We supply cavers, rescue teams and people who work at height. They need a hand-sized rope descender with which one person goes down a single fixed rope and can stop anywhere on it.

1. **Rope.** It works on textile ropes from 9 to 13 mm in diameter. A 13 mm rope must go in without being squeezed.
2. **Working load.** It carries 150 kg, or 100 kg on 9 mm rope. Nothing may yield at 1.5 times these loads.
3. **Proof load.** It takes a static pull of 12 kN between rope and harness without letting go and without a lasting bend.
4. **Braking.** It stops by itself when the user lets go of it, whether the user is light or heavy. One hand eases the brake at full load while the other holds the free rope.
5. **Loading the rope.** The rope goes in and comes out at any point along its length. The device stays attached to the harness meanwhile, so that it can't be dropped.
6. **Harness connection.** It hangs on the user's own carabiner, which has a round bar 12 mm thick. One gloved thumb unlocks it, with no more than 20 N. The lock must shut by itself and must not open under load.
7. **Duty.** Descents run at up to 2 m/s, on ropes that are wet, muddy and gritty. Water and mud must drain out.
8. **Size and mass.** Closed, it is no larger than 245 x 75 x 38 mm and no heavier than 400 g.
9. **Volume.** We expect to order 20,000 a year.

The device will go through type testing before anyone hangs on it.

---

Positions are measured from the lower bolt, on the fixed plate's front face: x to the right, y up the plate, z to the front.

## What the rope does to the device

1. **Loads.** 150 kg pulls with about 1,500 N, so strength is worked out at 1.5 x 1,500 = 2,250 N. At 2 m/s the rope turns 1,500 x 2 = 3,000 W into heat. The parts that it rubs on are therefore metal.

2. **The load closes the brake.**
   - Two fixed bobbins with about one turn of wrap, at a friction of 0.2, leave 1,500 / e^(0.2 x 2π) = 430 N for the hand. Nobody can let go of that.
   - A spring clamp that holds those 430 N needs 430 / (2 x 0.2) = 1,070 N. On a nose 15 mm from its pivot, with the hand at 90 mm, that costs about 180 N on the handle, even for a light user.
   - I make the lower bobbin a cam instead. The rope drags it round until its nose pinches the rope against the upper bobbin, so a heavier user gets a harder pinch.

## Gap, nose and stop

3. **Gap.** With the handle in, 14.2 mm is clear between cam and wear bar. A bolt's thread may measure only 7.76 mm, so each of the four 8.2 mm holes on the two bolts can take 0.22 mm of that, and the cam's bore 0.03 mm: 0.9 mm together. This leaves 13.3 mm for the 13 mm rope; a bar 1 mm farther out would leave 12.3 mm and squeeze it. After 40 degrees the gap is 3.4 mm, or up to 4.3 mm under load, because the pinch opens the same play. A dowel pin then meets the fixed plate's edge, so the nose never strikes the bobbin.

4. **Pinch force.** At most, the whole rope pull turns the cam at about 29 mm from the pivot. I reckon that 10 mm rope, pressed almost solid, keeps the nose 4.4 mm off the bar. With the play open, that is almost at the stop, where it pushes back at about 9.2 mm: 2,250 x 29 / 9.2 = 7.1 kN. On 9 mm rope the nose can come as far as the stop, at about 9 mm, but with 100 kg at most: 1,500 x 29 / 9 = 4.8 kN. A 10 mm stainless bar in the aluminium bobbin is there to take this and the grit.

5. **Cam and upper bobbin.** The cam is cast 304 stainless steel, for wear, with pockets to save mass. The upper bobbin is 6061-T6. Its groove is 7.5 mm wide, narrower than any of the ropes, so the rope wedges in it and gains friction. A slot in its back fits over the plate's edges and stops it from turning on its single bolt.

## Opening it without unclipping it

6. **Frame.** Two plates with closed carabiner holes would have to come off the carabiner before the rope could go in. So only the fixed plate has a closed hole, 16 x 30 mm. The swing plate ends in a hook, turns 127.5 degrees on the lower nut and bares the whole rope path.

7. **Shutting.** A notch in the swing plate seats on the upper nut's shoulder, and a second one passes round the waist of the auxiliary rod. The heads of nut and rod overlap the plate, so the rope can't spread the plates.

8. **Both plates carry.** At the bobbins the plates are 16.9 mm apart. The fixed plate steps forward by 9.2 mm and the swing plate leans back by 4.5 degrees, which leaves about 2.7 mm between them at the carabiner. I take half the load on each, 1,125 N.

9. **Plate material.**
   - Fixed plate, across its bolt hole: 1,125 x 9.2 / (22.8 x 3² / 6) = 303 MPa, plus 16 MPa of tension.
   - Hook, beside its throat: 1,125 x 17 / (3 x 17² / 6) + 1,125 / 51 = 154 MPa, or about 195 MPa with the effect of the curve and the full 3.5 mm thickness at the edges.
   - The swing plate's notch, with half the pinch: 3,550 x 13.2 / (3 x 15.3² / 6) + 3,550 / 46 = about 480 MPa, or about 650 MPa at its root with the same two effects as in the hook. It yields there.
   - 6061-T6 yields at about 275 MPa and loses. 7075-T6, at about 500 MPa, is used for both plates, but the notch needs more width as well.

10. **Gate.** A nylon gate closes the hook from inside its tip, so a carabiner that tries to leave presses it shut. Its spring pushes with about 5.4 N when shut and 12 N when open, on a lever about the rivet of 12.7 mm when shut and about 14.1 mm when open. At the middle of the thumb pad, 19.8 mm out, that is 3.5 to 8.5 N.

## Tight bolts, free cam

11. **Pivot.** If the cam ran on the bare bolt, tightening the nut would clamp it. A bronze bushing 16.8 mm long stands between the fixed plate and the nut's shoulder. Handle and cam together measure 16.5 mm, which leaves 0.3 mm of end play. The swing plate has 0.2 mm.

12. **Handle.** It is 3 mm 6061-T6 sheet. A squeeze of 250 N at the grip's middle, 90 mm out, makes up to 22.5 Nm. A screw and a cast dog 35 mm apart pass it to the cam with about 640 N each. A weak torsion spring lays the handle in when there is no load.

## How the pieces are made

- **Fixed plate:** blanked and pierced from 3 mm sheet, bent with 25 mm inner radii, the rod's seat reamed, anodised.
- **Swing plate:** blanked and pierced from 3.5 mm sheet, bent, panels milled 0.5 mm deep with rounded walls, anodised.
- **Handle:** blanked with its pivot hole; the holes near its edge are drilled.
- **Upper bobbin:** turned from bar, then milled, drilled and reamed. The groove is round, to suit a form tool.
- **Cam:** lost-wax cast, which forms pockets and rope groove together; the front is ground and the bore reamed. All pockets open to the front.
- **Wear bar, rod, bushing:** turned.
- **Shoulder nuts, gate rivet:** cold formed. One nut shape serves both bolts.
- **Grip, gate:** moulded in PA6, with draft and cored slots.
- **Springs:** coiled from stainless wire.
- **Bought:** two M8 x 28 bolts of class 8.8, an M4 x 8 countersunk screw, a 5 x 14 hardened dowel pin.

## Order of assembly

1. Press the rod into the fixed plate and rivet its tail.
2. Press the wear bar into the bobbin. Fit the bobbin over the plate's edges, then its bolt and nut.
3. Lay the spring in the cam. Hook its leg in the handle's window, turn the handle to wind the spring and drop it over the dog. Fit the screw and stop pin, and push on the grip.
4. Fit gate spring and gate to the swing plate and set the rivet.
5. Put the lower bolt through the plate and add the bushing and the cam group. The countersunk hole in the plate catches the spring's leg.
6. Add the swing plate and the lower nut. Both nuts get thread locker and 10 Nm.
7. Check the gate, the notches, the handle's return and the nose gap.

## Check against the brief

1. **Rope:** room for 13 mm rope isn't shown yet. 13.3 mm is left when all the play closes the gap, but the tolerances of cast nose, holes and grip must fit into the last 0.3 mm and have to be worked out; a rope swollen past the gap will drag. The wear bar sits deep in the bobbin for this, which costs some hold on 9 mm rope. The hold on 9 mm rope is to be tested.
2. **1.5 times working load:** hook met by the sum above. The notch misses, with about 650 against about 500 MPa, so the swing plate must be wider beside it. The widened notch, the edge of the fixed plate's bolt hole, the wear bar's seat, the bolts, the cam and, on 9 mm rope, the stop pin are to be tested.
3. **12 kN proof load:** missed. The hook's share of 6 kN would mean 195 x 6,000 / 1,125 = 1,040 MPa, so it bends for good, and the notch and the fixed plate yield earlier. Whether the device still holds is to be tested. Thin, light plates brought this about and can't stay: both must be thickened, and widened beside hook and notch, until they keep below 500 MPa with 6 kN each at the carabiner and half the pinch, up to 12,000 x 29 / 9 / 2 = 19.3 kN, between the bolts. The sizes and bend radii have to be worked out, together with the bolts and the cam, and may cost more than the 33 g and 4.2 mm to spare; the excess must be saved on other parts.
4. **Braking and release:** braking is to be tested; easing the brake with one hand at full load is missed. With the brake on, the grip has a leverage of only about 3 over the centre of an 11 mm rope. If the free rope held nothing back, the hand would need up to 1,500 / 3 = 500 N. That is twice what the handle is made for, so the grip needs more leverage over the rope; how to gain it without losing the pinch has to be worked out.
5. **Loading the rope:** met; the fixed plate stays on the carabiner.
6. **Carabiner:** a 12 mm bar should pass the open gate with about 1 mm to spare, to be tested. Thumb force met at the pad's middle, with 8.5 N. On the rib nearest the rivet it reaches 12 x 14.1 / 8.7 = 19.5 N, and friction may take it past 20 N there, to be tested with a glove on. On the farthest rib 2.2 N already starts the gate, so a stray push can move it. Under load that frees nothing, because the bar must first rise 14 mm to pass the hook's tip. Whether a snag can free the unloaded hook is to be tested. The spring shuts the gate; that it stays shut under load is to be tested.
7. **Duty:** the sides are open and drain. The swing plate covers the cam's lower pockets and would keep mud in them, so it has two 6 mm holes there; as the handle moves from end to end, three of these pockets pass a hole. The fourth, on the left, reaches about 3 mm past the plate's edge with the handle in and 7 mm at the stop, and drains there. Beside each hole the plate keeps about 27 mm of its width, against 21 mm beside its pivot hole. Mud too stiff to run out stays until the plate is opened. Heat and wear at 2 m/s are to be tested; the narrow upper groove trades rope wear for friction. The plated bolts will rust before the stainless parts do; how long they last must be known before release, and stainless ones chosen if that is too short.
8. **Size and mass:** met as drawn, at 220 x 67 x 33.8 mm and 367 g; the stronger plates may undo that.
9. **Volume:** the processes suit 20,000 a year; not costed.

One more trade-off: the grip itself is the handle's inner stop, so the nylon takes those knocks; an endurance test must show that it survives them.

The model below still lacks two changes: plates, bolts and cam that bear the proof load, and more leverage for the grip. It can't be released before both are made.

design.py (build123d, millimetres) builds the pieces and their assembly, and ends with product, the parts list, where each made piece names the folder of its shop programs. Its other words: bodies: what moves as one, the first standing still; joins: how the copies of a body hold; joints: a tree, each at 0 in the pose drawn; holds_by: the pair that keeps a setting, or hand, or load; stops: copies that meet at the end of a range; springs: their two ends; order: each copy with the way it comes from, and how far; show: about six seconds of the product at work; stands: false if it is held, hung or bolted down; mounted: what a wall, door or bench holds; set: formed after fitting; yearly: how many are made in a year; spec: the ratings, loads, sizes and flows of such a product.

FILE: design.py
from math import acos, asin, atan2, cos, degrees, dist, radians, sin, tan

from build123d import *

# Sizes are measured from the lower bolt, on the fixed plate's front face: y runs up the plate, z to the front.
# An outline is a list of circles (x, y, radius) joined by tangents, anticlockwise; a negative radius is a hollow.

# Stack
T = 3  # fixed plate, handle and the swing plate's panels; their tumbled edges are drawn square
PLAY, CAM_PLAY, SWING_PLAY = 0.1, 0.3, 0.2  # behind each moving piece as drawn, and their whole end plays
CAM_H = 13.5
CAM_Z = PLAY + T
BUSH_L = T + CAM_H + CAM_PLAY  # the bushing's end is the swing plate's seat
SWING_Z = BUSH_L + PLAY
UPPER_BOLT, ROD = (-5.3, 51.5), (-16.2, 80.6)

# Fixed plate
PLATE_W, PLATE_END = 31, -92  # the lower end is round about PLATE_END
JOGGLE_Y, JOGGLE_H, JOGGLE_ANGLE, BEND_R = -42.3, 9.2, 11.5, 25
JOGGLE_END = JOGGLE_Y - JOGGLE_H / tan(radians(JOGGLE_ANGLE))
EYE_W, EYE_L, EYE_Y = 16, 30, -77  # takes a carabiner of 12 mm bar
BOLT_HOLE = 8.2
FIXED_OUTLINE = [(0, PLATE_END, PLATE_W / 2), (-15.5, 60, 31), (-15.7, 83.3, 7.7), (-15.3, 75, 8), (-25.5, 57.2, -10)]

# Upper bobbin and wear bar
BOBBIN_Y, BOBBIN_D, BOBBIN_H, BOBBIN_EDGE = 43, 41.5, 16, 0.4
ROPE_Z = CAM_Z + CAM_H / 2
GROOVE_Z, GROOVE_W, GROOVE_DEPTH, GROOVE_LIP = 9, 7.5, 4.5, 0.7  # narrower than the rope, which wedges in it for friction
KEY_W, KEY_DEPTH = PLATE_W + 0.3, 2  # slot over the plate's edges
ANVIL, ANVIL_ANGLE = 13.4, -9  # distance from the bobbin's middle, slant; 13 mm rope goes in whatever the bolts' play
LEAD, LEAD_ANGLE, ANVIL_BLEND = 15.9, 21, 10  # the flat that leads the rope in
BAR_D, BAR_TIGHT, BAR_L = 10, 0.04, 9
BAR_X, BAR_PROUD, BAR_EDGE_R = -5, 0.7, 1.5  # opposite the nose on 9 to 13 mm rope; its round rim leads into the groove
BAR_LEAD, BAR_TAPER, DRILL_POINT = 1, 0.4, 118  # its lead-in bottoms on the cone of the seat
BAR_SEAT = BAR_L - BAR_TAPER / tan(radians(DRILL_POINT / 2))
BAR_KNURL = (-3, -7)  # a knurled band keeps it in when the bobbin is hot or wet; drawn plain

# Auxiliary rod
ROD_D, WAIST_D, ROD_H, ROD_HEAD, ROD_FOOT, ROD_CONE = 12, 7.4, 23.4, 1.5, 0.8, 2.3
ROD_EDGE, ROD_FILLET = 0.4, 0.5
SPIGOT_D, SPIGOT_TIGHT, ROD_TAIL_D, ROD_TAIL_H, SPIGOT_EDGE = 6, 0.03, 8.5, 1.5, 0.4  # riveted behind the plate

# Shoulder nuts and bushing
THREAD, NUT_AF, NUT_H, NUT_SINK = 8, 14, 4, 8.8  # M8, spanner 14
SHOULDER_D, SHOULDER_H, NUT_LEAD = 11, 5.5, 0.6  # the swing plate clears the hexagon however it rocks; a chamfer leads it in
UPPER_NUT_TURN, LOWER_NUT_TURN = 30, 44
LOWER_NUT_Z = BUSH_L + T + SWING_PLAY - SHOULDER_H
BOLT_L, BOLT_AF, BOLT_HEAD = 28, 13, 5.3  # hexagon heads behind the fixed plate
BORE, BUSH_PLAY, BUSH_EDGE = 13, 0.06, 0.2
SOCKET_D = SHOULDER_D + 0.1  # the lower nut's shoulder seats in the bushing

# Cam
CAM_ROUND, CAM_HEEL = (-2, -4, 22.3), (11.1, 2.1, 8)
CAM_NOSE = (-18, 12.5, 5)
CAM_WALL, NOSE_WALL, RIB_W, POCKET_R = 3.2, 2.5, 1.8, 1
CAM_FLOOR, FLOOR_R, WALL_GAIN = 7, 0.6, 2.2  # the rim thickens toward the floor, which leaves 3 behind the rope groove
RIBS, HEAD_RIB, HEAD_RIB_W = [-15, -47, -79, -125], 72, 12  # the last rib and the wide one under the flat top
CAM_GROOVE_W, CAM_GROOVE_DEPTH, CAM_GROOVE_FROM, CAM_GROOVE_ARC = 8.5, 1.9, 210, 220
HUB_D, SEAT_D, SEAT_DEPTH = 16.5, 22.5, 4.5  # the spring lies round the hub, which bears over the whole height
SCREW, SCREW_D, SCREW_L, SCREW_HEAD, SCREW_SINK = (-16, 9.5), 4, 8, 9, 9.3  # M4, sunk below the handle's back
DOG_D, DOG_H, DOG_R = 6, T - 0.3, 16.5  # cast on the back, opposite the screw: the two carry the handle's torque
DOG = (DOG_R * cos(radians(RIBS[1])), DOG_R * sin(radians(RIBS[1])))
CAM_STOCK = 0.4  # ground off the front, to hold the end play
TRAVEL = 40  # from the handle at rest to the stop
PIN_D, PIN_L, PIN_R, PIN_TIGHT = 5, 14, 20.2, 0.02  # stop pin: a hardened dowel, pressed in through the handle
PIN_EDGE, BOSS_D = 0.5, 9.5
PIN_ANGLE = degrees(acos(-(PLATE_W + PIN_D) / 2 / PIN_R)) + TRAVEL
PIN = (PIN_R * cos(radians(PIN_ANGLE)), PIN_R * sin(radians(PIN_ANGLE)))

# Handle spring, left-hand so that braking winds it tighter
WIRE, COIL_R, COIL_TURNS, COIL_PITCH, COIL_Z, PRELOAD = 1, 9.6, 2, 1.1, CAM_Z + 0.7, 45
LEG_R, REAR_LEG, FRONT_LEG, COIL_START = 2, 4.5, 2, -134
LEG_HOLE, LEG_SINK = 1.5, 3.2  # the plate's hole is countersunk to catch the leg

# Handle and grip
GRIP_AT, GRIP_SLANT = (-29.2, -42), -2.6  # middle of the mouth
GRIP_L, GRIP_W, GRIP_T, GRIP_END_R, GRIP_EDGE_R, GRIP_MOUTH_R = 85, 27.5, 14.5, 8, 5, 1.5
FLUTES, FLUTE_FIRST, FLUTE_PITCH, FLUTE_R, FLUTE_DEPTH = 20, 10, 3.1, 2, 0.35
TANG_W, TANG_L, TANG_R, TANG_TIGHT = 22, 78, 3, 0.1
BARBS, BARB_H, BARB_L, BARB_R = (-15, -30), 0.3, 5, 0.2  # on both edges; they catch in windows in the grip's back
WINDOW_R = 0.6  # the windows' corners
CORE_T, CORE_L, CORE_V, DRAFT = 10, 82, 2, 0.6
FINS, FIN_W, FIN_LEAD = [(-5.5, 0), (0, 180), (5.5, 0)], 0.8, 6  # inner ribs that bear on both faces of the tang
SCREW_HOLE, PIN_HOLE, DOG_HOLE = 4.5, PIN_D + 0.2, DOG_D + 0.4

# Swing plate, drawn shut
OPEN, FURTHER = 65.5, 62
SWING_BEND_Y, SWING_ANGLE = -28, 4.5
SWING_T, PANEL_R, RIM, HOOK_RIM = 3.5, 1.5, 3.6, 4.4  # 7075-T6 is too hard to emboss, so the panels are milled
PIVOT_HOLE, NOTCH_PLAY, ROOT_PLAY = SHOULDER_D + 0.3, 0.35, 0.1
NUT_NOTCH = (UPPER_BOLT[0] - NOTCH_PLAY + ROOT_PLAY, UPPER_BOLT[1], -SHOULDER_D / 2 - NOTCH_PLAY)  # its root stops the plate
ROD_NOTCH = (*ROD, -WAIST_D / 2 - 0.4)
DRAINS, DRAIN_D = [(-5, -18), (9.5, -9)], 6  # three of the cam's lower pockets pass them as the handle moves; the fourth reaches past the plate's edge
RIVET = (10, -42.3)
THROAT_R = 8.4
THROAT = (0, EYE_Y - EYE_L / 2 + THROAT_R, -THROAT_R)  # level with the carabiner hole, so that both plates carry
HOOK, BACK, NECK = (-4, -90, 22.4), (283, -24, 300), (-178.3, -36, -160)
SWING_OUTLINE = [
    HOOK, (17, -77.8, 1.6), THROAT, (-8.2, -76.6, 1.5),
    (-4.6, -75.2, -2), (3.9, -60.5, 2), (1.2, -57.8, -1.2), (1.2, -52.2, -1.2),  # gate stop and spring seat
    (*RIVET, 6.3), (18, -33.3, -4.4), (11.2, -26, 5), (-15, 62.3, 30.5), (-16.2, 87.2, 5.7), (-21.6, 85.9, 1.5),
    ROD_NOTCH, (-18, 73.2, 2), (-13.7, 59.3, 1.7), NUT_NOTCH, (-9.2, 41.3, 3.5), BACK, NECK]

# Gate, about its rivet
GATE_OUTLINE = [(0, 0.2, 5.8), (26.4, -29.8, 45), (-16.2, -30.5, 2.5), (-11.3, -52.6, -20), (2.3, -33.5, 3.4),
                (-2.4, -28.6, 10), (67.7, -25, -60), (-0.7, -8, 10)]
GATE_T, GATE_EDGE_R, GATE_TRAVEL = 9.2, 2.4, 28
SPINE = [(10, -3), (6.3, -4.2), (4.5, -30.7), (1.5, -38)]  # the slot's floor
SLOT_T = SWING_T + 0.3
NICKS, NICK_FIRST, NICK_PITCH, NICK_DEPTH = 18, -8.7, 1.3, 0.5
RIVET_D, RIVET_HOLE, RIVET_HEAD_D, RIVET_HEAD_H, RIVET_EDGE = 4, 4.2, 8, 1.4, 0.4
RECESS_D, RECESS_DEPTH = 9, 0.8  # round the rivet's head
RIVET_GRIP = GATE_T - RECESS_DEPTH + 0.1  # the tail is rolled onto the rivet's own shoulder, so the gate stays free
RIVET_STEM, RIVET_BORE, RIVET_TAIL_D, RIVET_TAIL_H = 3.2, 2.4, 5.4, 0.4
SPRING_D, SPRING_WIRE, SPRING_Y, SPRING_FROM, SPRING_TO, SPRING_FREE = 5.5, 0.6, -12.7, -10, 6.6, 22
CHANNEL_W, CHANNEL_T = 10, SPRING_D + 0.5  # room for the spring as the gate turns

TURN = 45
DEVICE = Pos(0, 0, T + BOLT_HEAD) * Rot(0, 0, TURN)
SWING = Rot(0, 0, -OPEN) * Pos(0, 0, SWING_Z)
BEND = Pos(0, SWING_BEND_Y, SWING_T / 2)
TILT = BEND * Rot(SWING_ANGLE, 0, 0) * BEND.inverse()  # from the flat to the bent end
GATE = TILT * Pos(*RIVET, SWING_T / 2)
GRIP = Pos(*GRIP_AT) * Rot(0, 0, GRIP_SLANT)
BAR = Rot(0, 0, ANVIL_ANGLE) * Pos(BAR_X, -ANVIL, GROOVE_Z) * Rot(90, 0, 0)
UP = (Align.CENTER, Align.CENTER, Align.MIN)
DOWN = (Align.CENTER, Align.CENTER, Align.MAX)


def arcs(circles):
    """Each circle of an outline with the headings (radians) at which the outline meets and leaves it."""
    headings = [atan2(b[1] - a[1], b[0] - a[0]) + asin((a[2] - b[2]) / dist(a[:2], b[:2]))
                for a, b in zip(circles, circles[1:] + circles[:1])]
    for circle, meet, leave in zip(circles, headings[-1:] + headings, headings):
        yield circle, meet, meet + (leave - meet) % radians(360 if circle[2] > 0 else -360)


def outline(circles):
    """The face inside an outline."""
    bows = [Edge.make_three_point_arc(*[(x + r * sin(a), y - r * cos(a)) for a in (meet, (meet + leave) / 2, leave)])
            for (x, y, r), meet, leave in arcs(circles)]
    lines = [Edge.make_line(a @ 1, b @ 0) for a, b in zip(bows, bows[1:] + bows[:1])]
    return Face(Wire([edge for pair in zip(bows, lines) for edge in pair]))


def inset(circle, by):
    return (*circle[:2], circle[2] - by)


def spot(location, x=0, y=0, z=0):
    return tuple((location * Pos(x, y, z)).position)


def way(location, x=0, y=0, z=0):
    return tuple(Vector(spot(location, x, y, z)) - location.position)


def on_tang(side, y, r, out=0):
    """A circle that touches one tapered edge of the handle, or stands out from it, y from the grip's mouth."""
    return (*spot(GRIP * Pos(side * TANG_W / 2, 0) * Rot(0, 0, -side * DRAFT), side * (out - r), y)[:2], r)


def barbs(side):
    """From the mouth inward: each barb's steep shoulder, its crest and the foot of its ramp."""
    return [circle for y in BARBS for circle in
            (on_tang(side, y + BARB_R, -BARB_R), on_tang(side, y - BARB_R, BARB_R, BARB_H), on_tang(side, y - BARB_L, -TANG_R))]


# The panels' floors, above and below the swing plate's bend
UPPER_PANEL = [(23, -42, 2), (23, 100, 2), (-26, 100, 2), (-26, 91.5, 2), inset(ROD_NOTCH, RIM), (-13.7, 71, 2),
               (-10.8, 63.4, 2), inset(NUT_NOTCH, RIM), (-6.5, 38.7, 2.5), inset(BACK, RIM), (-12.5, -42, 2)]
LOWER_PANEL = [inset(HOOK, HOOK_RIM), (13, -88.6, 1.1), inset(THROAT, HOOK_RIM), (47, -71, -60), (-24, -45, 15), (-11.8, -22, 1.2),
               inset(NECK, RIM)]
# The handle follows the cam and ends in a tapered tang inside the grip
HANDLE_OUTLINE = [CAM_ROUND, CAM_HEEL, CAM_NOSE, (-43.2, 11.5, -20), on_tang(-1, 1, 54), *barbs(-1),
                  on_tang(-1, TANG_R - TANG_L, TANG_R), on_tang(1, TANG_R - TANG_L, TANG_R), *barbs(1)[::-1], on_tang(1, 8, -8)]
REAR_HOLE = spot(Rot(0, 0, COIL_START), COIL_R, LEG_R)[:2]
FRONT_HOLE = spot(Rot(0, 0, COIL_START), COIL_R, -LEG_R)[:2]
# The spring's rear leg swings in a window of the handle's hole; off the plate, the square end of this holds it wound
LEG_ANGLE = degrees(atan2(REAR_HOLE[1], REAR_HOLE[0]))
HANDLE_HOLE = [(0, 0, BORE / 2 + 0.1), *[(*spot(Rot(0, 0, LEG_ANGLE + turn), out, aside)[:2], r)
                                         for turn, out, aside, r in ((0, 7.7, -2.9, -1.5), (0, 10, 0.1, 1.5), (TRAVEL, 10, 0, 1.5))]]


def make_fixed_plate():
    with BuildPart() as plate:
        with BuildSketch(Plane.YZ.offset(-PLATE_W)):
            with BuildLine():
                FilletPolyline((100, -T / 2), (JOGGLE_Y, -T / 2), (JOGGLE_END, JOGGLE_H - T / 2), (-120, JOGGLE_H - T / 2),
                               radius=BEND_R + T / 2)
                offset(amount=T / 2)
            make_face()
        extrude(amount=2 * PLATE_W, dir=(1, 0, 0))
        extrude(outline(FIXED_OUTLINE), amount=20, both=True, mode=Mode.INTERSECT)
        # Carabiner hole: its upper end lies square to the ramp, its lower end square to the flat
        straight = (EYE_L - EYE_W) / 2
        rise = (JOGGLE_Y - EYE_Y - straight) * tan(radians(JOGGLE_ANGLE)) - T / 2
        for end, tilt in ((1, JOGGLE_ANGLE), (-1, 0)):
            with BuildSketch(Pos(0, EYE_Y + end * straight, rise) * Rot(-tilt, 0, 0)):
                with Locations((0, -end * straight / 2)):
                    SlotCenterToCenter(straight, EYE_W, rotation=90)
            extrude(amount=10, both=True, mode=Mode.SUBTRACT)
        for at, d in (((0, 0), BOLT_HOLE), (UPPER_BOLT, BOLT_HOLE), (ROD, SPIGOT_D)):
            with Locations(at):
                Hole(d / 2)
        with Locations(REAR_HOLE):
            CounterSinkHole(LEG_HOLE / 2, LEG_SINK / 2, counter_sink_angle=90)
    return plate.part


def panel(floor):
    """The hollow of a panel, with a cove all round its floor."""
    with BuildPart() as hollow:
        extrude(outline([inset(circle, -PANEL_R) for circle in floor]), amount=2 * PANEL_R)
        fillet(hollow.edges().group_by(Axis.Z)[0], PANEL_R)
    return hollow.part


def make_swing_plate():
    middle = SWING_T / 2
    with BuildPart() as plate:
        with BuildSketch(Plane.YZ.offset(-PLATE_W)):
            with BuildLine():
                FilletPolyline((100, middle), (SWING_BEND_Y, middle), spot(TILT, 0, -120, middle)[1:], radius=BEND_R + middle)
                offset(amount=middle)
            make_face()
        extrude(amount=2 * PLATE_W, dir=(1, 0, 0))
        extrude(outline(SWING_OUTLINE), amount=15, both=True, mode=Mode.INTERSECT)
        add(Pos(0, 0, T) * panel(UPPER_PANEL), mode=Mode.SUBTRACT)
        add(TILT * Pos(0, 0, T) * panel(LOWER_PANEL), mode=Mode.SUBTRACT)
        Cylinder(PIVOT_HOLE / 2, 4 * T, mode=Mode.SUBTRACT)
        with Locations(DRAINS):
            Cylinder(DRAIN_D / 2, 4 * T, mode=Mode.SUBTRACT)
        with Locations(GATE):
            Cylinder(RIVET_HOLE / 2, 4 * T, mode=Mode.SUBTRACT)
    return plate.part


def make_bobbin():
    """Upper bobbin: rope groove, anvil and lead-in flats, key slot and the wear bar's seat."""
    r = BOBBIN_D / 2
    with BuildPart() as bobbin:
        with BuildSketch(Plane.XZ) as section:
            with Locations((0, -KEY_DEPTH)):
                Rectangle(r, BOBBIN_H + KEY_DEPTH, align=Align.MIN)
            chamfer(section.vertices().group_by(Axis.X)[-1], BOBBIN_EDGE)
            with Locations((r, GROOVE_Z)):
                SlotOverall(2 * GROOVE_DEPTH, GROOVE_W, mode=Mode.SUBTRACT)
            fillet(section.vertices().group_by(Axis.X)[-1].sort_by(Axis.Y)[1:3], GROOVE_LIP)
        revolve(axis=Axis.Z)
        with BuildSketch() as flats:
            Rectangle(2 * BOBBIN_D, 2 * BOBBIN_D)
            for distance, angle in ((ANVIL, ANVIL_ANGLE), (LEAD, LEAD_ANGLE)):
                with Locations(Rot(0, 0, angle) * Pos(0, -distance)):
                    Rectangle(4 * BOBBIN_D, 2 * BOBBIN_D, align=(Align.CENTER, Align.MAX), mode=Mode.SUBTRACT)
            fillet(flats.vertices().sort_by(Axis.Y)[0], ANVIL_BLEND)
        extrude(amount=2 * BOBBIN_H, both=True, mode=Mode.INTERSECT)
        Box(KEY_W, 2 * BOBBIN_D, KEY_DEPTH, align=DOWN, mode=Mode.SUBTRACT)
        with Locations((UPPER_BOLT[0], UPPER_BOLT[1] - BOBBIN_Y, BOBBIN_H)):
            Hole(BOLT_HOLE / 2)
        with Locations(BAR):
            Cylinder(BAR_D / 2, BAR_SEAT, align=DOWN, mode=Mode.SUBTRACT)
        with Locations(BAR * Pos(0, 0, -BAR_SEAT)):
            Cone(0, BAR_D / 2, BAR_D / 2 / tan(radians(DRILL_POINT / 2)), align=DOWN, mode=Mode.SUBTRACT)
    return bobbin.part


def make_wear_bar():
    r = (BAR_D + BAR_TIGHT) / 2
    with BuildPart() as bar:
        with BuildSketch(Plane.XZ) as section:
            Polygon((0, BAR_PROUD), (0, -BAR_L), (r - BAR_TAPER, -BAR_L), (r, BAR_LEAD - BAR_L), (r, BAR_PROUD), align=None)
            fillet(section.vertices().sort_by_distance((r, BAR_PROUD, 0))[0], BAR_EDGE_R)
        revolve(axis=Axis.Z)
    return bar.part


def make_rod(riveted=True):
    """Auxiliary rod, as riveted or as turned."""
    r, waist, spigot = ROD_D / 2, WAIST_D / 2, (SPIGOT_D + SPIGOT_TIGHT) / 2
    with BuildPart() as rod:
        with BuildSketch(Plane.XZ) as section:
            Polygon((0, -T), (spigot, -T), (spigot, 0), (r, 0), (r, ROD_FOOT), (waist, ROD_FOOT + ROD_CONE),
                    (waist, ROD_H - ROD_HEAD), (r, ROD_H - ROD_HEAD), (r, ROD_H), (0, ROD_H), align=None)
            chamfer(section.vertices().group_by(Axis.X)[-1].sort_by(Axis.Y)[-2:], ROD_EDGE)
            fillet(section.vertices().filter_by_position(Axis.X, waist - 0.1, waist + 0.1), ROD_FILLET)
        revolve(axis=Axis.Z)
        with Locations((0, 0, -T)):
            if riveted:
                Cylinder(ROD_TAIL_D / 2, ROD_TAIL_H, align=DOWN)
            else:
                Cylinder(spigot, round(ROD_TAIL_H * (ROD_TAIL_D / SPIGOT_D) ** 2, 1), align=DOWN)
                chamfer(rod.edges().sort_by(Axis.Z)[0], SPIGOT_EDGE)
    return rod.part


def make_nut():
    r, top = NUT_AF / 2, SHOULDER_H + NUT_H
    with BuildPart() as nut:
        with BuildSketch(Plane.XY.offset(SHOULDER_H)):
            RegularPolygon(r, 6, major_radius=False)
        extrude(amount=NUT_H)
        with BuildSketch(Plane.XZ):
            for start, z, inward in ((r - 0.1, top, -1), (r - NUT_LEAD, SHOULDER_H, 1)):
                Polygon(*[(start, z), (start + 2, z), (start + 2, z + inward * 2 * tan(radians(30)))][::inward], align=None)
        revolve(axis=Axis.Z, mode=Mode.SUBTRACT)
        Cylinder(SHOULDER_D / 2, SHOULDER_H, align=UP)
        with Locations((0, 0, top)):
            CounterSinkHole(THREAD / 2, NUT_SINK / 2, counter_sink_angle=90)
    return nut.part


def make_bushing():
    with BuildPart() as bushing:
        Cylinder((BORE - BUSH_PLAY) / 2, BUSH_L, align=UP)
        chamfer(bushing.edges().filter_by(GeomType.CIRCLE), BUSH_EDGE)
        with Locations((0, 0, BUSH_L)):
            CounterBoreHole(BOLT_HOLE / 2, SOCKET_D / 2, BUSH_L - LOWER_NUT_Z)
    return bushing.part

def cam_pockets():
    """The pockets between the cam's ribs."""
    with BuildPart() as pockets:
        for z, gain in ((CAM_FLOOR, WALL_GAIN), (CAM_H + CAM_STOCK, 0)):
            with BuildSketch(Plane.XY.offset(z)):
                add(outline([inset(CAM_ROUND, CAM_WALL + gain), inset(CAM_HEEL, CAM_WALL + gain), inset(CAM_NOSE, NOSE_WALL + gain / 4)]))
        loft(ruled=True)
        with BuildSketch():
            Circle(HUB_D / 2)
            for angle, wide in [*((angle, RIB_W) for angle in (*RIBS, PIN_ANGLE)), (HEAD_RIB, HEAD_RIB_W)]:
                Rectangle(2 * CAM_ROUND[2], wide, rotation=angle, align=(Align.MIN, Align.CENTER))
            with Locations(PIN):
                Circle(BOSS_D / 2)
        extrude(amount=2 * CAM_H, mode=Mode.SUBTRACT)
        fillet(pockets.edges(Select.LAST).filter_by(lambda e: e.bounding_box().size.Z > 1), POCKET_R)
        fillet(pockets.edges().group_by(Axis.Z)[0], FLOOR_R)
    return pockets.part

def make_cam(machined=True):
    """Lower bobbin with its braking nose, as machined or as cast."""
    x, y, r = CAM_ROUND
    groove_r = (CAM_GROOVE_W ** 2 / 4 + CAM_GROOVE_DEPTH ** 2) / (2 * CAM_GROOVE_DEPTH)
    with BuildPart() as cam:
        extrude(outline([CAM_ROUND, CAM_HEEL, CAM_NOSE]), amount=CAM_H if machined else CAM_H + CAM_STOCK)
        # Rope groove round the underside; it runs out along its tangent below the nose
        with BuildSketch(Plane(Pos(x, y) * Rot(0, 0, CAM_GROOVE_FROM) * Rot(90, 0, 0))) as groove:
            with Locations((r - CAM_GROOVE_DEPTH + groove_r, CAM_H / 2)):
                Circle(groove_r)
        revolve(axis=Axis((x, y, 0), (0, 0, 1)), revolution_arc=CAM_GROOVE_ARC, mode=Mode.SUBTRACT)
        extrude(groove.sketch, amount=r, mode=Mode.SUBTRACT)
        add(cam_pockets(), mode=Mode.SUBTRACT)
        with BuildSketch():
            Circle(SEAT_D / 2)
            Circle(HUB_D / 2, mode=Mode.SUBTRACT)
        extrude(amount=SEAT_DEPTH, mode=Mode.SUBTRACT)
        fillet(cam.edges(Select.LAST).group_by(Axis.Z)[-1], FLOOR_R)
        with Locations(DOG):
            Cylinder(DOG_D / 2, DOG_H, align=DOWN)
        Hole(BORE / 2 if machined else BORE / 2 - 0.6)
        if machined:
            for at, d in ((SCREW, SCREW_D), (PIN, PIN_D - PIN_TIGHT), (FRONT_HOLE, LEG_HOLE)):
                with Locations(at):
                    Hole(d / 2)
    return cam.part


def make_handle():
    with BuildPart() as handle:
        with BuildSketch():
            add(outline(HANDLE_OUTLINE))
            add(outline(HANDLE_HOLE), mode=Mode.SUBTRACT)
            for at, d in ((PIN, PIN_HOLE), (DOG, DOG_HOLE)):
                with Locations(at):
                    Circle(d / 2, mode=Mode.SUBTRACT)
        extrude(amount=T)
        with Locations(Pos(*SCREW) * Rot(180, 0, 0)):
            CounterSinkHole(SCREW_HOLE / 2, SCREW_SINK / 2, counter_sink_angle=90)
    return handle.part


def grip_fin():
    """A rib inside the grip: a ramp at the mouth, then a crest that bears on the tang."""
    crest, root = (T - TANG_TIGHT) / 2, CORE_T / 2
    with BuildPart() as fin:
        with BuildSketch(Plane.YZ):
            Polygon((0, root), (-CORE_L, root), (-CORE_L, crest), (-FIN_LEAD, crest), align=None)
        extrude(amount=CORE_T, both=True)
        with BuildSketch():
            Trapezoid(FIN_W + 2 * CORE_L * tan(radians(DRAFT)), CORE_L, 90 - DRAFT, align=(Align.CENTER, Align.MAX))
        extrude(amount=CORE_T, mode=Mode.INTERSECT)
    return fin.part


def grip_core():
    """The hollow in the grip: its tapered V sides wedge on the handle's edges, and its ribs press on the faces."""
    with BuildPart() as core:
        for depth in (0, CORE_L):
            less = depth * tan(radians(DRAFT))
            side, top = (TANG_W - TANG_TIGHT) / 2 - less, CORE_T / 2 - less
            half = [(side - CORE_V, -top), (side, -T / 2), (side, T / 2), (side - CORE_V, top)]
            with BuildSketch(Plane.XZ.offset(depth)):
                Polygon(*half, *[(-x, -z) for x, z in half], align=None)
        loft()
        with Locations([Pos(x, 0) * Rot(0, turn, 0) for x, turn in FINS]):
            add(grip_fin(), mode=Mode.SUBTRACT)
    return core.part


def grip_windows():
    """A window from the back for each of the handle's barbs."""
    with BuildPart() as windows:
        with BuildSketch(Plane.XY.offset(T / 2 + 0.3)):
            with Locations([(side * (TANG_W / 2 - 1), y - BARB_L / 2) for side in (-1, 1) for y in BARBS]):
                RectangleRounded(3.2, BARB_L + 0.6, WINDOW_R)
        extrude(amount=-GRIP_T, taper=-DRAFT)
    return windows.part


def make_grip(cored=True):
    with BuildPart() as grip:
        with BuildSketch() as plan:
            Rectangle(GRIP_W, GRIP_L, align=(Align.CENTER, Align.MAX))
            fillet(plan.vertices().group_by(Axis.Y)[0], GRIP_END_R)
        extrude(amount=GRIP_T / 2, both=True)
        fillet(grip.edges().filter_by(Plane.XY).filter_by(lambda e: e.center().Y < -1), GRIP_EDGE_R)
        fillet(grip.faces().sort_by(Axis.Y)[-1].edges(), GRIP_MOUTH_R)
        with Locations([(FLUTE_DEPTH - FLUTE_R - GRIP_W / 2, -FLUTE_FIRST - k * FLUTE_PITCH) for k in range(FLUTES)]):
            Cylinder(FLUTE_R, GRIP_T, mode=Mode.SUBTRACT)
        if cored:
            add(grip_core(), mode=Mode.SUBTRACT)
            add(grip_windows(), mode=Mode.SUBTRACT)
    return grip.part


def gate_core():
    """The slot in which the swing plate lies, and the channel and seat of the gate's spring."""
    floor, deep = SPINE[0][0], 50
    with BuildPart() as core:
        with BuildSketch(Plane.XZ.offset(-15)):
            Polygon((floor, -SLOT_T / 2), (floor, SLOT_T / 2), (floor - deep, SLOT_T / 2 + deep * tan(radians(DRAFT))),
                    (floor - deep, -SLOT_T / 2 - deep * tan(radians(DRAFT))), align=None)
        extrude(amount=60)
        with BuildSketch(Plane.YZ.offset(floor)):
            with Locations((SPRING_Y - (CHANNEL_W - CHANNEL_T) / 2, 0)):
                RectangleRounded(CHANNEL_W, CHANNEL_T, 1)
        extrude(amount=-deep, taper=-DRAFT)
        with BuildSketch():
            Polygon(*SPINE, (SPINE[-1][0], -deep), (deep, -deep), (deep, SPINE[0][1]), align=None)
        extrude(amount=GATE_T, both=True, mode=Mode.SUBTRACT)
        with BuildSketch(Plane.YZ.offset(SPRING_TO)):
            with Locations((SPRING_Y, 0)):
                Circle(SPRING_D / 2 + 0.15)
        extrude(amount=-2)
    return core.part


def make_gate(cored=True):
    with BuildPart() as gate:
        plan = outline(GATE_OUTLINE)
        extrude(plan, amount=GATE_T / 2, both=True)
        fillet(gate.edges().filter_by(Plane.XY), GATE_EDGE_R)
        # Ribbed thumb pad
        with BuildSketch():
            for k in range(NICKS):
                y = NICK_FIRST - k * NICK_PITCH
                with Locations(((plan & Edge.make_line((0, y), (GATE_T * 2, y))).bounding_box().max.X, y)):
                    RegularPolygon(NICK_DEPTH, 4)
        extrude(amount=GATE_T, both=True, mode=Mode.SUBTRACT)
        with Locations((0, 0, GATE_T / 2)):
            CounterBoreHole(RIVET_HOLE / 2, RECESS_D / 2, RECESS_DEPTH)
        if cored:
            add(gate_core(), mode=Mode.SUBTRACT)
    return gate.part


def make_rivet(riveted=True):
    with BuildPart() as rivet:
        Cylinder(RIVET_HEAD_D / 2, RIVET_HEAD_H, align=UP)
        fillet(rivet.edges().sort_by(Axis.Z)[-1], RIVET_EDGE)
        Cylinder(RIVET_D / 2, RIVET_GRIP, align=DOWN)
        with Locations((0, 0, -RIVET_GRIP)):
            if riveted:
                Cylinder(RIVET_TAIL_D / 2, RIVET_TAIL_H, align=DOWN)
            else:
                spread = (RIVET_TAIL_D ** 2 - RIVET_BORE ** 2) / (RIVET_STEM ** 2 - RIVET_BORE ** 2)
                Cylinder(RIVET_STEM / 2, round(RIVET_TAIL_H * spread, 1), align=DOWN)
            Cylinder(RIVET_BORE / 2, RIVET_GRIP, align=DOWN, mode=Mode.SUBTRACT)
    return rivet.part


def make_gate_spring():
    with BuildPart() as spring:
        Cylinder(SPRING_D / 2, SPRING_TO - SPRING_FROM, align=UP)
        Hole(SPRING_D / 2 - SPRING_WIRE)
    return spring.part


def make_handle_spring():
    high = COIL_TURNS * COIL_PITCH
    with BuildPart() as spring:
        with BuildLine() as path:
            coil = Helix(COIL_PITCH, high, COIL_R, lefthand=True)
            rear = TangentArc(coil @ 0, (COIL_R, LEG_R, -LEG_R), tangent=-(coil % 0))
            front = TangentArc(coil @ 1, (COIL_R, -LEG_R, high + LEG_R), tangent=coil % 1)
            leg = Line(rear @ 1, rear @ 1 + (rear % 1) * REAR_LEG)
            Line(front @ 1, front @ 1 + (front % 1) * FRONT_LEG)
        with BuildSketch(Plane(leg @ 1, z_dir=leg % 1)):
            Circle(WIRE / 2)
        sweep(path=path.wire())
    return spring.part


def make_bolt():
    """Hexagon bolt M8."""
    with BuildPart() as bolt:
        Cylinder(THREAD / 2, BOLT_L, align=DOWN)
        chamfer(bolt.edges().sort_by(Axis.Z)[0], 0.6)
        with BuildSketch():
            RegularPolygon(BOLT_AF / 2, 6, major_radius=False)
        extrude(amount=BOLT_HEAD)
    return bolt.part


def make_screw():
    """Countersunk socket screw M4."""
    with BuildPart() as screw:
        Cone(SCREW_D / 2, SCREW_HEAD / 2, (SCREW_HEAD - SCREW_D) / 2, align=DOWN)
        Cylinder(SCREW_D / 2, SCREW_L, align=DOWN)
        with BuildSketch():
            RegularPolygon(1.25, 6, major_radius=False)
        extrude(amount=-1.8, mode=Mode.SUBTRACT)
    return screw.part


def make_stop_pin():
    """Dowel pin."""
    with BuildPart() as pin:
        Cylinder(PIN_D / 2, PIN_L, align=UP)
        chamfer(pin.edges().filter_by(GeomType.CIRCLE), PIN_EDGE)
    return pin.part


if __name__ == "__main__":
    bolt, nut = make_bolt(), make_nut()
    assembly = Compound(children=[
        DEVICE * make_fixed_plate(),  # Fixed plate-1
        DEVICE * Pos(*ROD) * make_rod(),  # Rod-1
        DEVICE * Pos(0, BOBBIN_Y) * make_bobbin(),  # Bobbin-1
        DEVICE * Pos(0, BOBBIN_Y) * BAR * make_wear_bar(),  # Wear bar-1
        DEVICE * Pos(*UPPER_BOLT, -T) * Rot(180, 0, 0) * bolt,  # Bolt-1
        DEVICE * Pos(0, 0, -T) * Rot(180, 0, 0) * bolt,  # Bolt-2
        DEVICE * Pos(*UPPER_BOLT, BOBBIN_H) * Rot(0, 0, UPPER_NUT_TURN) * nut,  # Shoulder nut-1
        DEVICE * Pos(0, 0, LOWER_NUT_Z) * Rot(0, 0, LOWER_NUT_TURN) * nut,  # Shoulder nut-2
        DEVICE * make_bushing(),  # Bushing-1
        DEVICE * Pos(0, 0, COIL_Z) * Rot(0, 0, COIL_START) * make_handle_spring(),  # Handle spring-1
        DEVICE * Pos(0, 0, CAM_Z) * make_cam(),  # Cam-1
        DEVICE * Pos(0, 0, PLAY) * make_handle(),  # Handle-1
        DEVICE * Pos(*SCREW, PLAY + (SCREW_SINK - SCREW_HEAD) / 2) * Rot(180, 0, 0) * make_screw(),  # Handle screw-1
        DEVICE * Pos(*PIN, -T) * make_stop_pin(),  # Stop pin-1
        DEVICE * GRIP * Pos(0, 0, PLAY + T / 2) * make_grip(),  # Grip-1
        DEVICE * SWING * make_swing_plate(),  # Swing plate-1
        DEVICE * SWING * GATE * make_gate(),  # Gate-1
        DEVICE * SWING * GATE * Pos(0, 0, GATE_T / 2 - RECESS_DEPTH) * make_rivet(),  # Gate rivet-1
        DEVICE * SWING * GATE * Pos(SPRING_FROM, SPRING_Y) * Rot(0, 90, 0) * make_gate_spring(),  # Gate spring-1
    ])


GATE_FRAME = DEVICE * SWING * GATE
FRONT, REAR = (0, 0, 1), (0, 0, -1)
WORKING_LOAD = 1500  # newtons: 150 kg on the rope
product = {
    "name": "Self-braking rope descender",
    "yearly": 20000,
    "pieces": {
        "Fixed plate": {"folder": "fixed_plate", "material": "aluminium 7075-T6", "finish": "#c22a42 anodised aluminium"},
        "Swing plate": {"folder": "swing_plate", "material": "aluminium 7075-T6", "finish": "#c22a42 anodised aluminium"},
        "Handle": {"folder": "handle", "material": "aluminium 6061-T6", "finish": "aluminium"},
        "Bobbin": {"folder": "bobbin", "material": "aluminium 6061-T6", "finish": "aluminium"},
        "Wear bar": {"folder": "wear_bar", "material": "stainless steel 304", "finish": "stainless steel"},
        "Rod": {"folder": "rod", "material": "stainless steel 304", "finish": "stainless steel", "set": True},
        "Cam": {"folder": "cam", "material": "stainless steel 304", "finish": "stainless steel", "inside": "blackened steel"},
        "Bushing": {"folder": "bushing", "material": "phosphor bronze", "finish": "bronze"},
        "Shoulder nut": {"folder": "shoulder_nut", "material": "stainless steel 304", "finish": "stainless steel",
                         "threads": [{"male": False, "d": THREAD, "pitch": 1.25, "from": [0, 0, 0], "to": [0, 0, SHOULDER_H + NUT_H]}]},
        "Grip": {"folder": "grip", "material": "PA6", "finish": "black plastic"},
        "Gate": {"folder": "gate", "material": "PA6", "finish": "black plastic"},
        "Gate rivet": {"folder": "gate_rivet", "material": "stainless steel 304", "finish": "stainless steel", "set": True},
        "Gate spring": {"folder": "gate_spring", "material": "stainless spring steel 301", "finish": "stainless steel"},
        "Handle spring": {"folder": "handle_spring", "material": "stainless spring steel 301", "finish": "stainless steel"},
        "Bolt": {"bought": f"ISO4017 M{THREAD}x{BOLT_L} class 8.8", "material": "steel", "finish": "nickel"},
        "Stop pin": {"bought": f"ISO8734 hardened dowel pin {PIN_D}x{PIN_L}", "material": "stainless steel 420", "finish": "stainless steel"},
        "Handle screw": {"bought": f"ISO10642 M{SCREW_D}x{SCREW_L}", "finish": "stainless steel"},
    },
    "bodies": {
        "frame": ["Fixed plate-1"],
        "cam": ["Cam-1", "Handle-1", "Handle screw-1", "Stop pin-1", "Grip-1"],
        "swing plate": ["Swing plate-1", "Gate spring-1"],
        "gate": ["Gate-1", "Gate rivet-1"],
    },
    "joins": [["Rod-1", "Fixed plate-1", "stake"], ["Wear bar-1", "Bobbin-1", "press"], ["Stop pin-1", "Cam-1", "press"],
              ["Grip-1", "Handle-1", "snap"], ["Grip-1", "Handle-1", "press"], ["Gate rivet-1", "Gate-1", "stake"],
              ["Shoulder nut-1", "Bolt-1", "glue"], ["Shoulder nut-2", "Bolt-2", "glue"], ["Handle screw-1", "Cam-1", "glue"]],
    "joints": [
        {"name": "brake", "type": "hinge", "on": "frame", "moves": "cam", "at": spot(DEVICE, z=ROPE_Z), "axis": REAR,
         "range": [0, TRAVEL]},
        # Swung by hand; in use the carabiner through hook and hole holds it shut
        {"name": "swing", "type": "hinge", "on": "frame", "moves": "swing plate", "at": spot(DEVICE, z=SWING_Z + T / 2),
         "axis": FRONT, "range": [-FURTHER, OPEN], "holds_by": "hand"},
        {"name": "gate", "type": "hinge", "on": "swing plate", "moves": "gate", "at": spot(GATE_FRAME),
         "axis": way(GATE_FRAME, z=-1), "range": [0, GATE_TRAVEL]},
    ],
    "stops": [
        {"joint": "brake", "at": 0, "between": ["Grip-1", "Fixed plate-1"]},
        {"joint": "brake", "at": TRAVEL, "between": ["Stop pin-1", "Fixed plate-1"]},
        {"joint": "swing", "at": OPEN, "between": ["Swing plate-1", "Shoulder nut-1"]},
        {"joint": "swing", "at": -FURTHER, "between": ["Swing plate-1", "Bobbin-1"]},
        {"joint": "gate", "at": 0, "between": ["Gate-1", "Swing plate-1"]},
        {"joint": "gate", "at": GATE_TRAVEL, "between": ["Gate-1", "Swing plate-1"]},
    ],
    "springs": [
        {"copy": "Handle spring-1", "from": ["frame", spot(DEVICE, *REAR_HOLE, COIL_Z - LEG_R - REAR_LEG)],
         "to": ["cam", spot(DEVICE, *FRONT_HOLE, COIL_Z + COIL_TURNS * COIL_PITCH + LEG_R + FRONT_LEG)]},
        {"copy": "Gate spring-1", "from": ["swing plate", spot(GATE_FRAME, SPRING_FROM, SPRING_Y)],
         "to": ["gate", spot(GATE_FRAME, SPRING_TO, SPRING_Y)]},
    ],
    "order": [
        {"put": ["Fixed plate-1"]},
        {"put": ["Rod-1"], "from": FRONT, "travel": 15},
        {"group": "bobbin", "steps": [{"put": ["Bobbin-1"]}, {"put": ["Wear bar-1"], "from": way(DEVICE * BAR, z=1), "travel": 15}]},
        {"put": ["@bobbin"], "from": FRONT, "travel": 30},
        {"put": ["Bolt-1", "Bolt-2"], "from": REAR, "travel": 35},
        {"put": ["Shoulder nut-1"], "from": FRONT, "travel": 15},
        {"put": ["Bushing-1"], "from": FRONT, "travel": 30},
        {"group": "cam", "steps": [
            {"put": ["Cam-1"]},
            {"put": ["Handle spring-1"], "from": REAR, "travel": 20},
            # Lying on the dog, the handle hooks the spring's leg, is turned to wind it, and drops home; the turn is left out
            {"put": ["Handle-1"], "from": REAR, "travel": 15},
            {"put": ["Handle screw-1", "Stop pin-1"], "from": REAR, "travel": 15},
            {"put": ["Grip-1"], "from": way(DEVICE * GRIP, y=-1), "travel": 85}]},
        # The wound spring's leg stands over the plate's countersunk hole, so the group goes straight on
        {"put": ["@cam"], "from": FRONT, "travel": 35},
        {"group": "swing plate", "steps": [
            {"put": ["Swing plate-1"]},
            {"put": ["Gate spring-1"], "from": way(GATE_FRAME, x=1), "travel": 25},
            # The gate squeezes its spring as it goes on; the spring is drawn at its fitted length
            {"put": ["Gate-1"], "from": way(GATE_FRAME, x=0.6, y=0.8), "travel": 50},
            {"put": ["Gate rivet-1"], "from": way(GATE_FRAME, z=1), "travel": 18}]},
        {"put": ["@swing plate"], "from": FRONT, "travel": 25},
        {"put": ["Shoulder nut-2"], "from": FRONT, "travel": 15},
    ],
    "show": [
        {"move": {"swing": OPEN, "gate": GATE_TRAVEL}, "seconds": 1.3},
        {"move": {"gate": 0}, "seconds": 0.4},
        {"move": {"brake": TRAVEL}, "seconds": 1},
        {"move": {"brake": 0}, "seconds": 1},
        {"move": {"gate": GATE_TRAVEL}, "seconds": 0.4},
        {"move": {"swing": 0, "gate": 0}, "seconds": 1.1},
        {"move": {"brake": TRAVEL}, "seconds": 0.6},
        {"move": {"brake": 0}, "seconds": 0.6},
    ],
    "stands": False,
    "mounted": ["Fixed plate-1"],  # it hangs by both plates on the harness's carabiner
    # The pinched rope holds the cam from turning, so its pull reaches the frame at the cam's axis; the hook takes half of it
    "spec": {"size": [None, None, 33], "grams": 367,
             "loads": [{"on": "Cam-1", "newtons": WORKING_LOAD, "way": way(DEVICE, y=1), "at": spot(DEVICE, z=ROPE_Z)},
                       {"on": "Swing plate-1", "newtons": WORKING_LOAD / 2, "way": way(DEVICE * SWING, y=-1),
                        "at": spot(DEVICE * SWING * TILT, y=EYE_Y - EYE_L / 2, z=SWING_T / 2)},
                       {"joint": "brake", "newtons": 250}, {"joint": "gate", "newtons": 40}]},
}
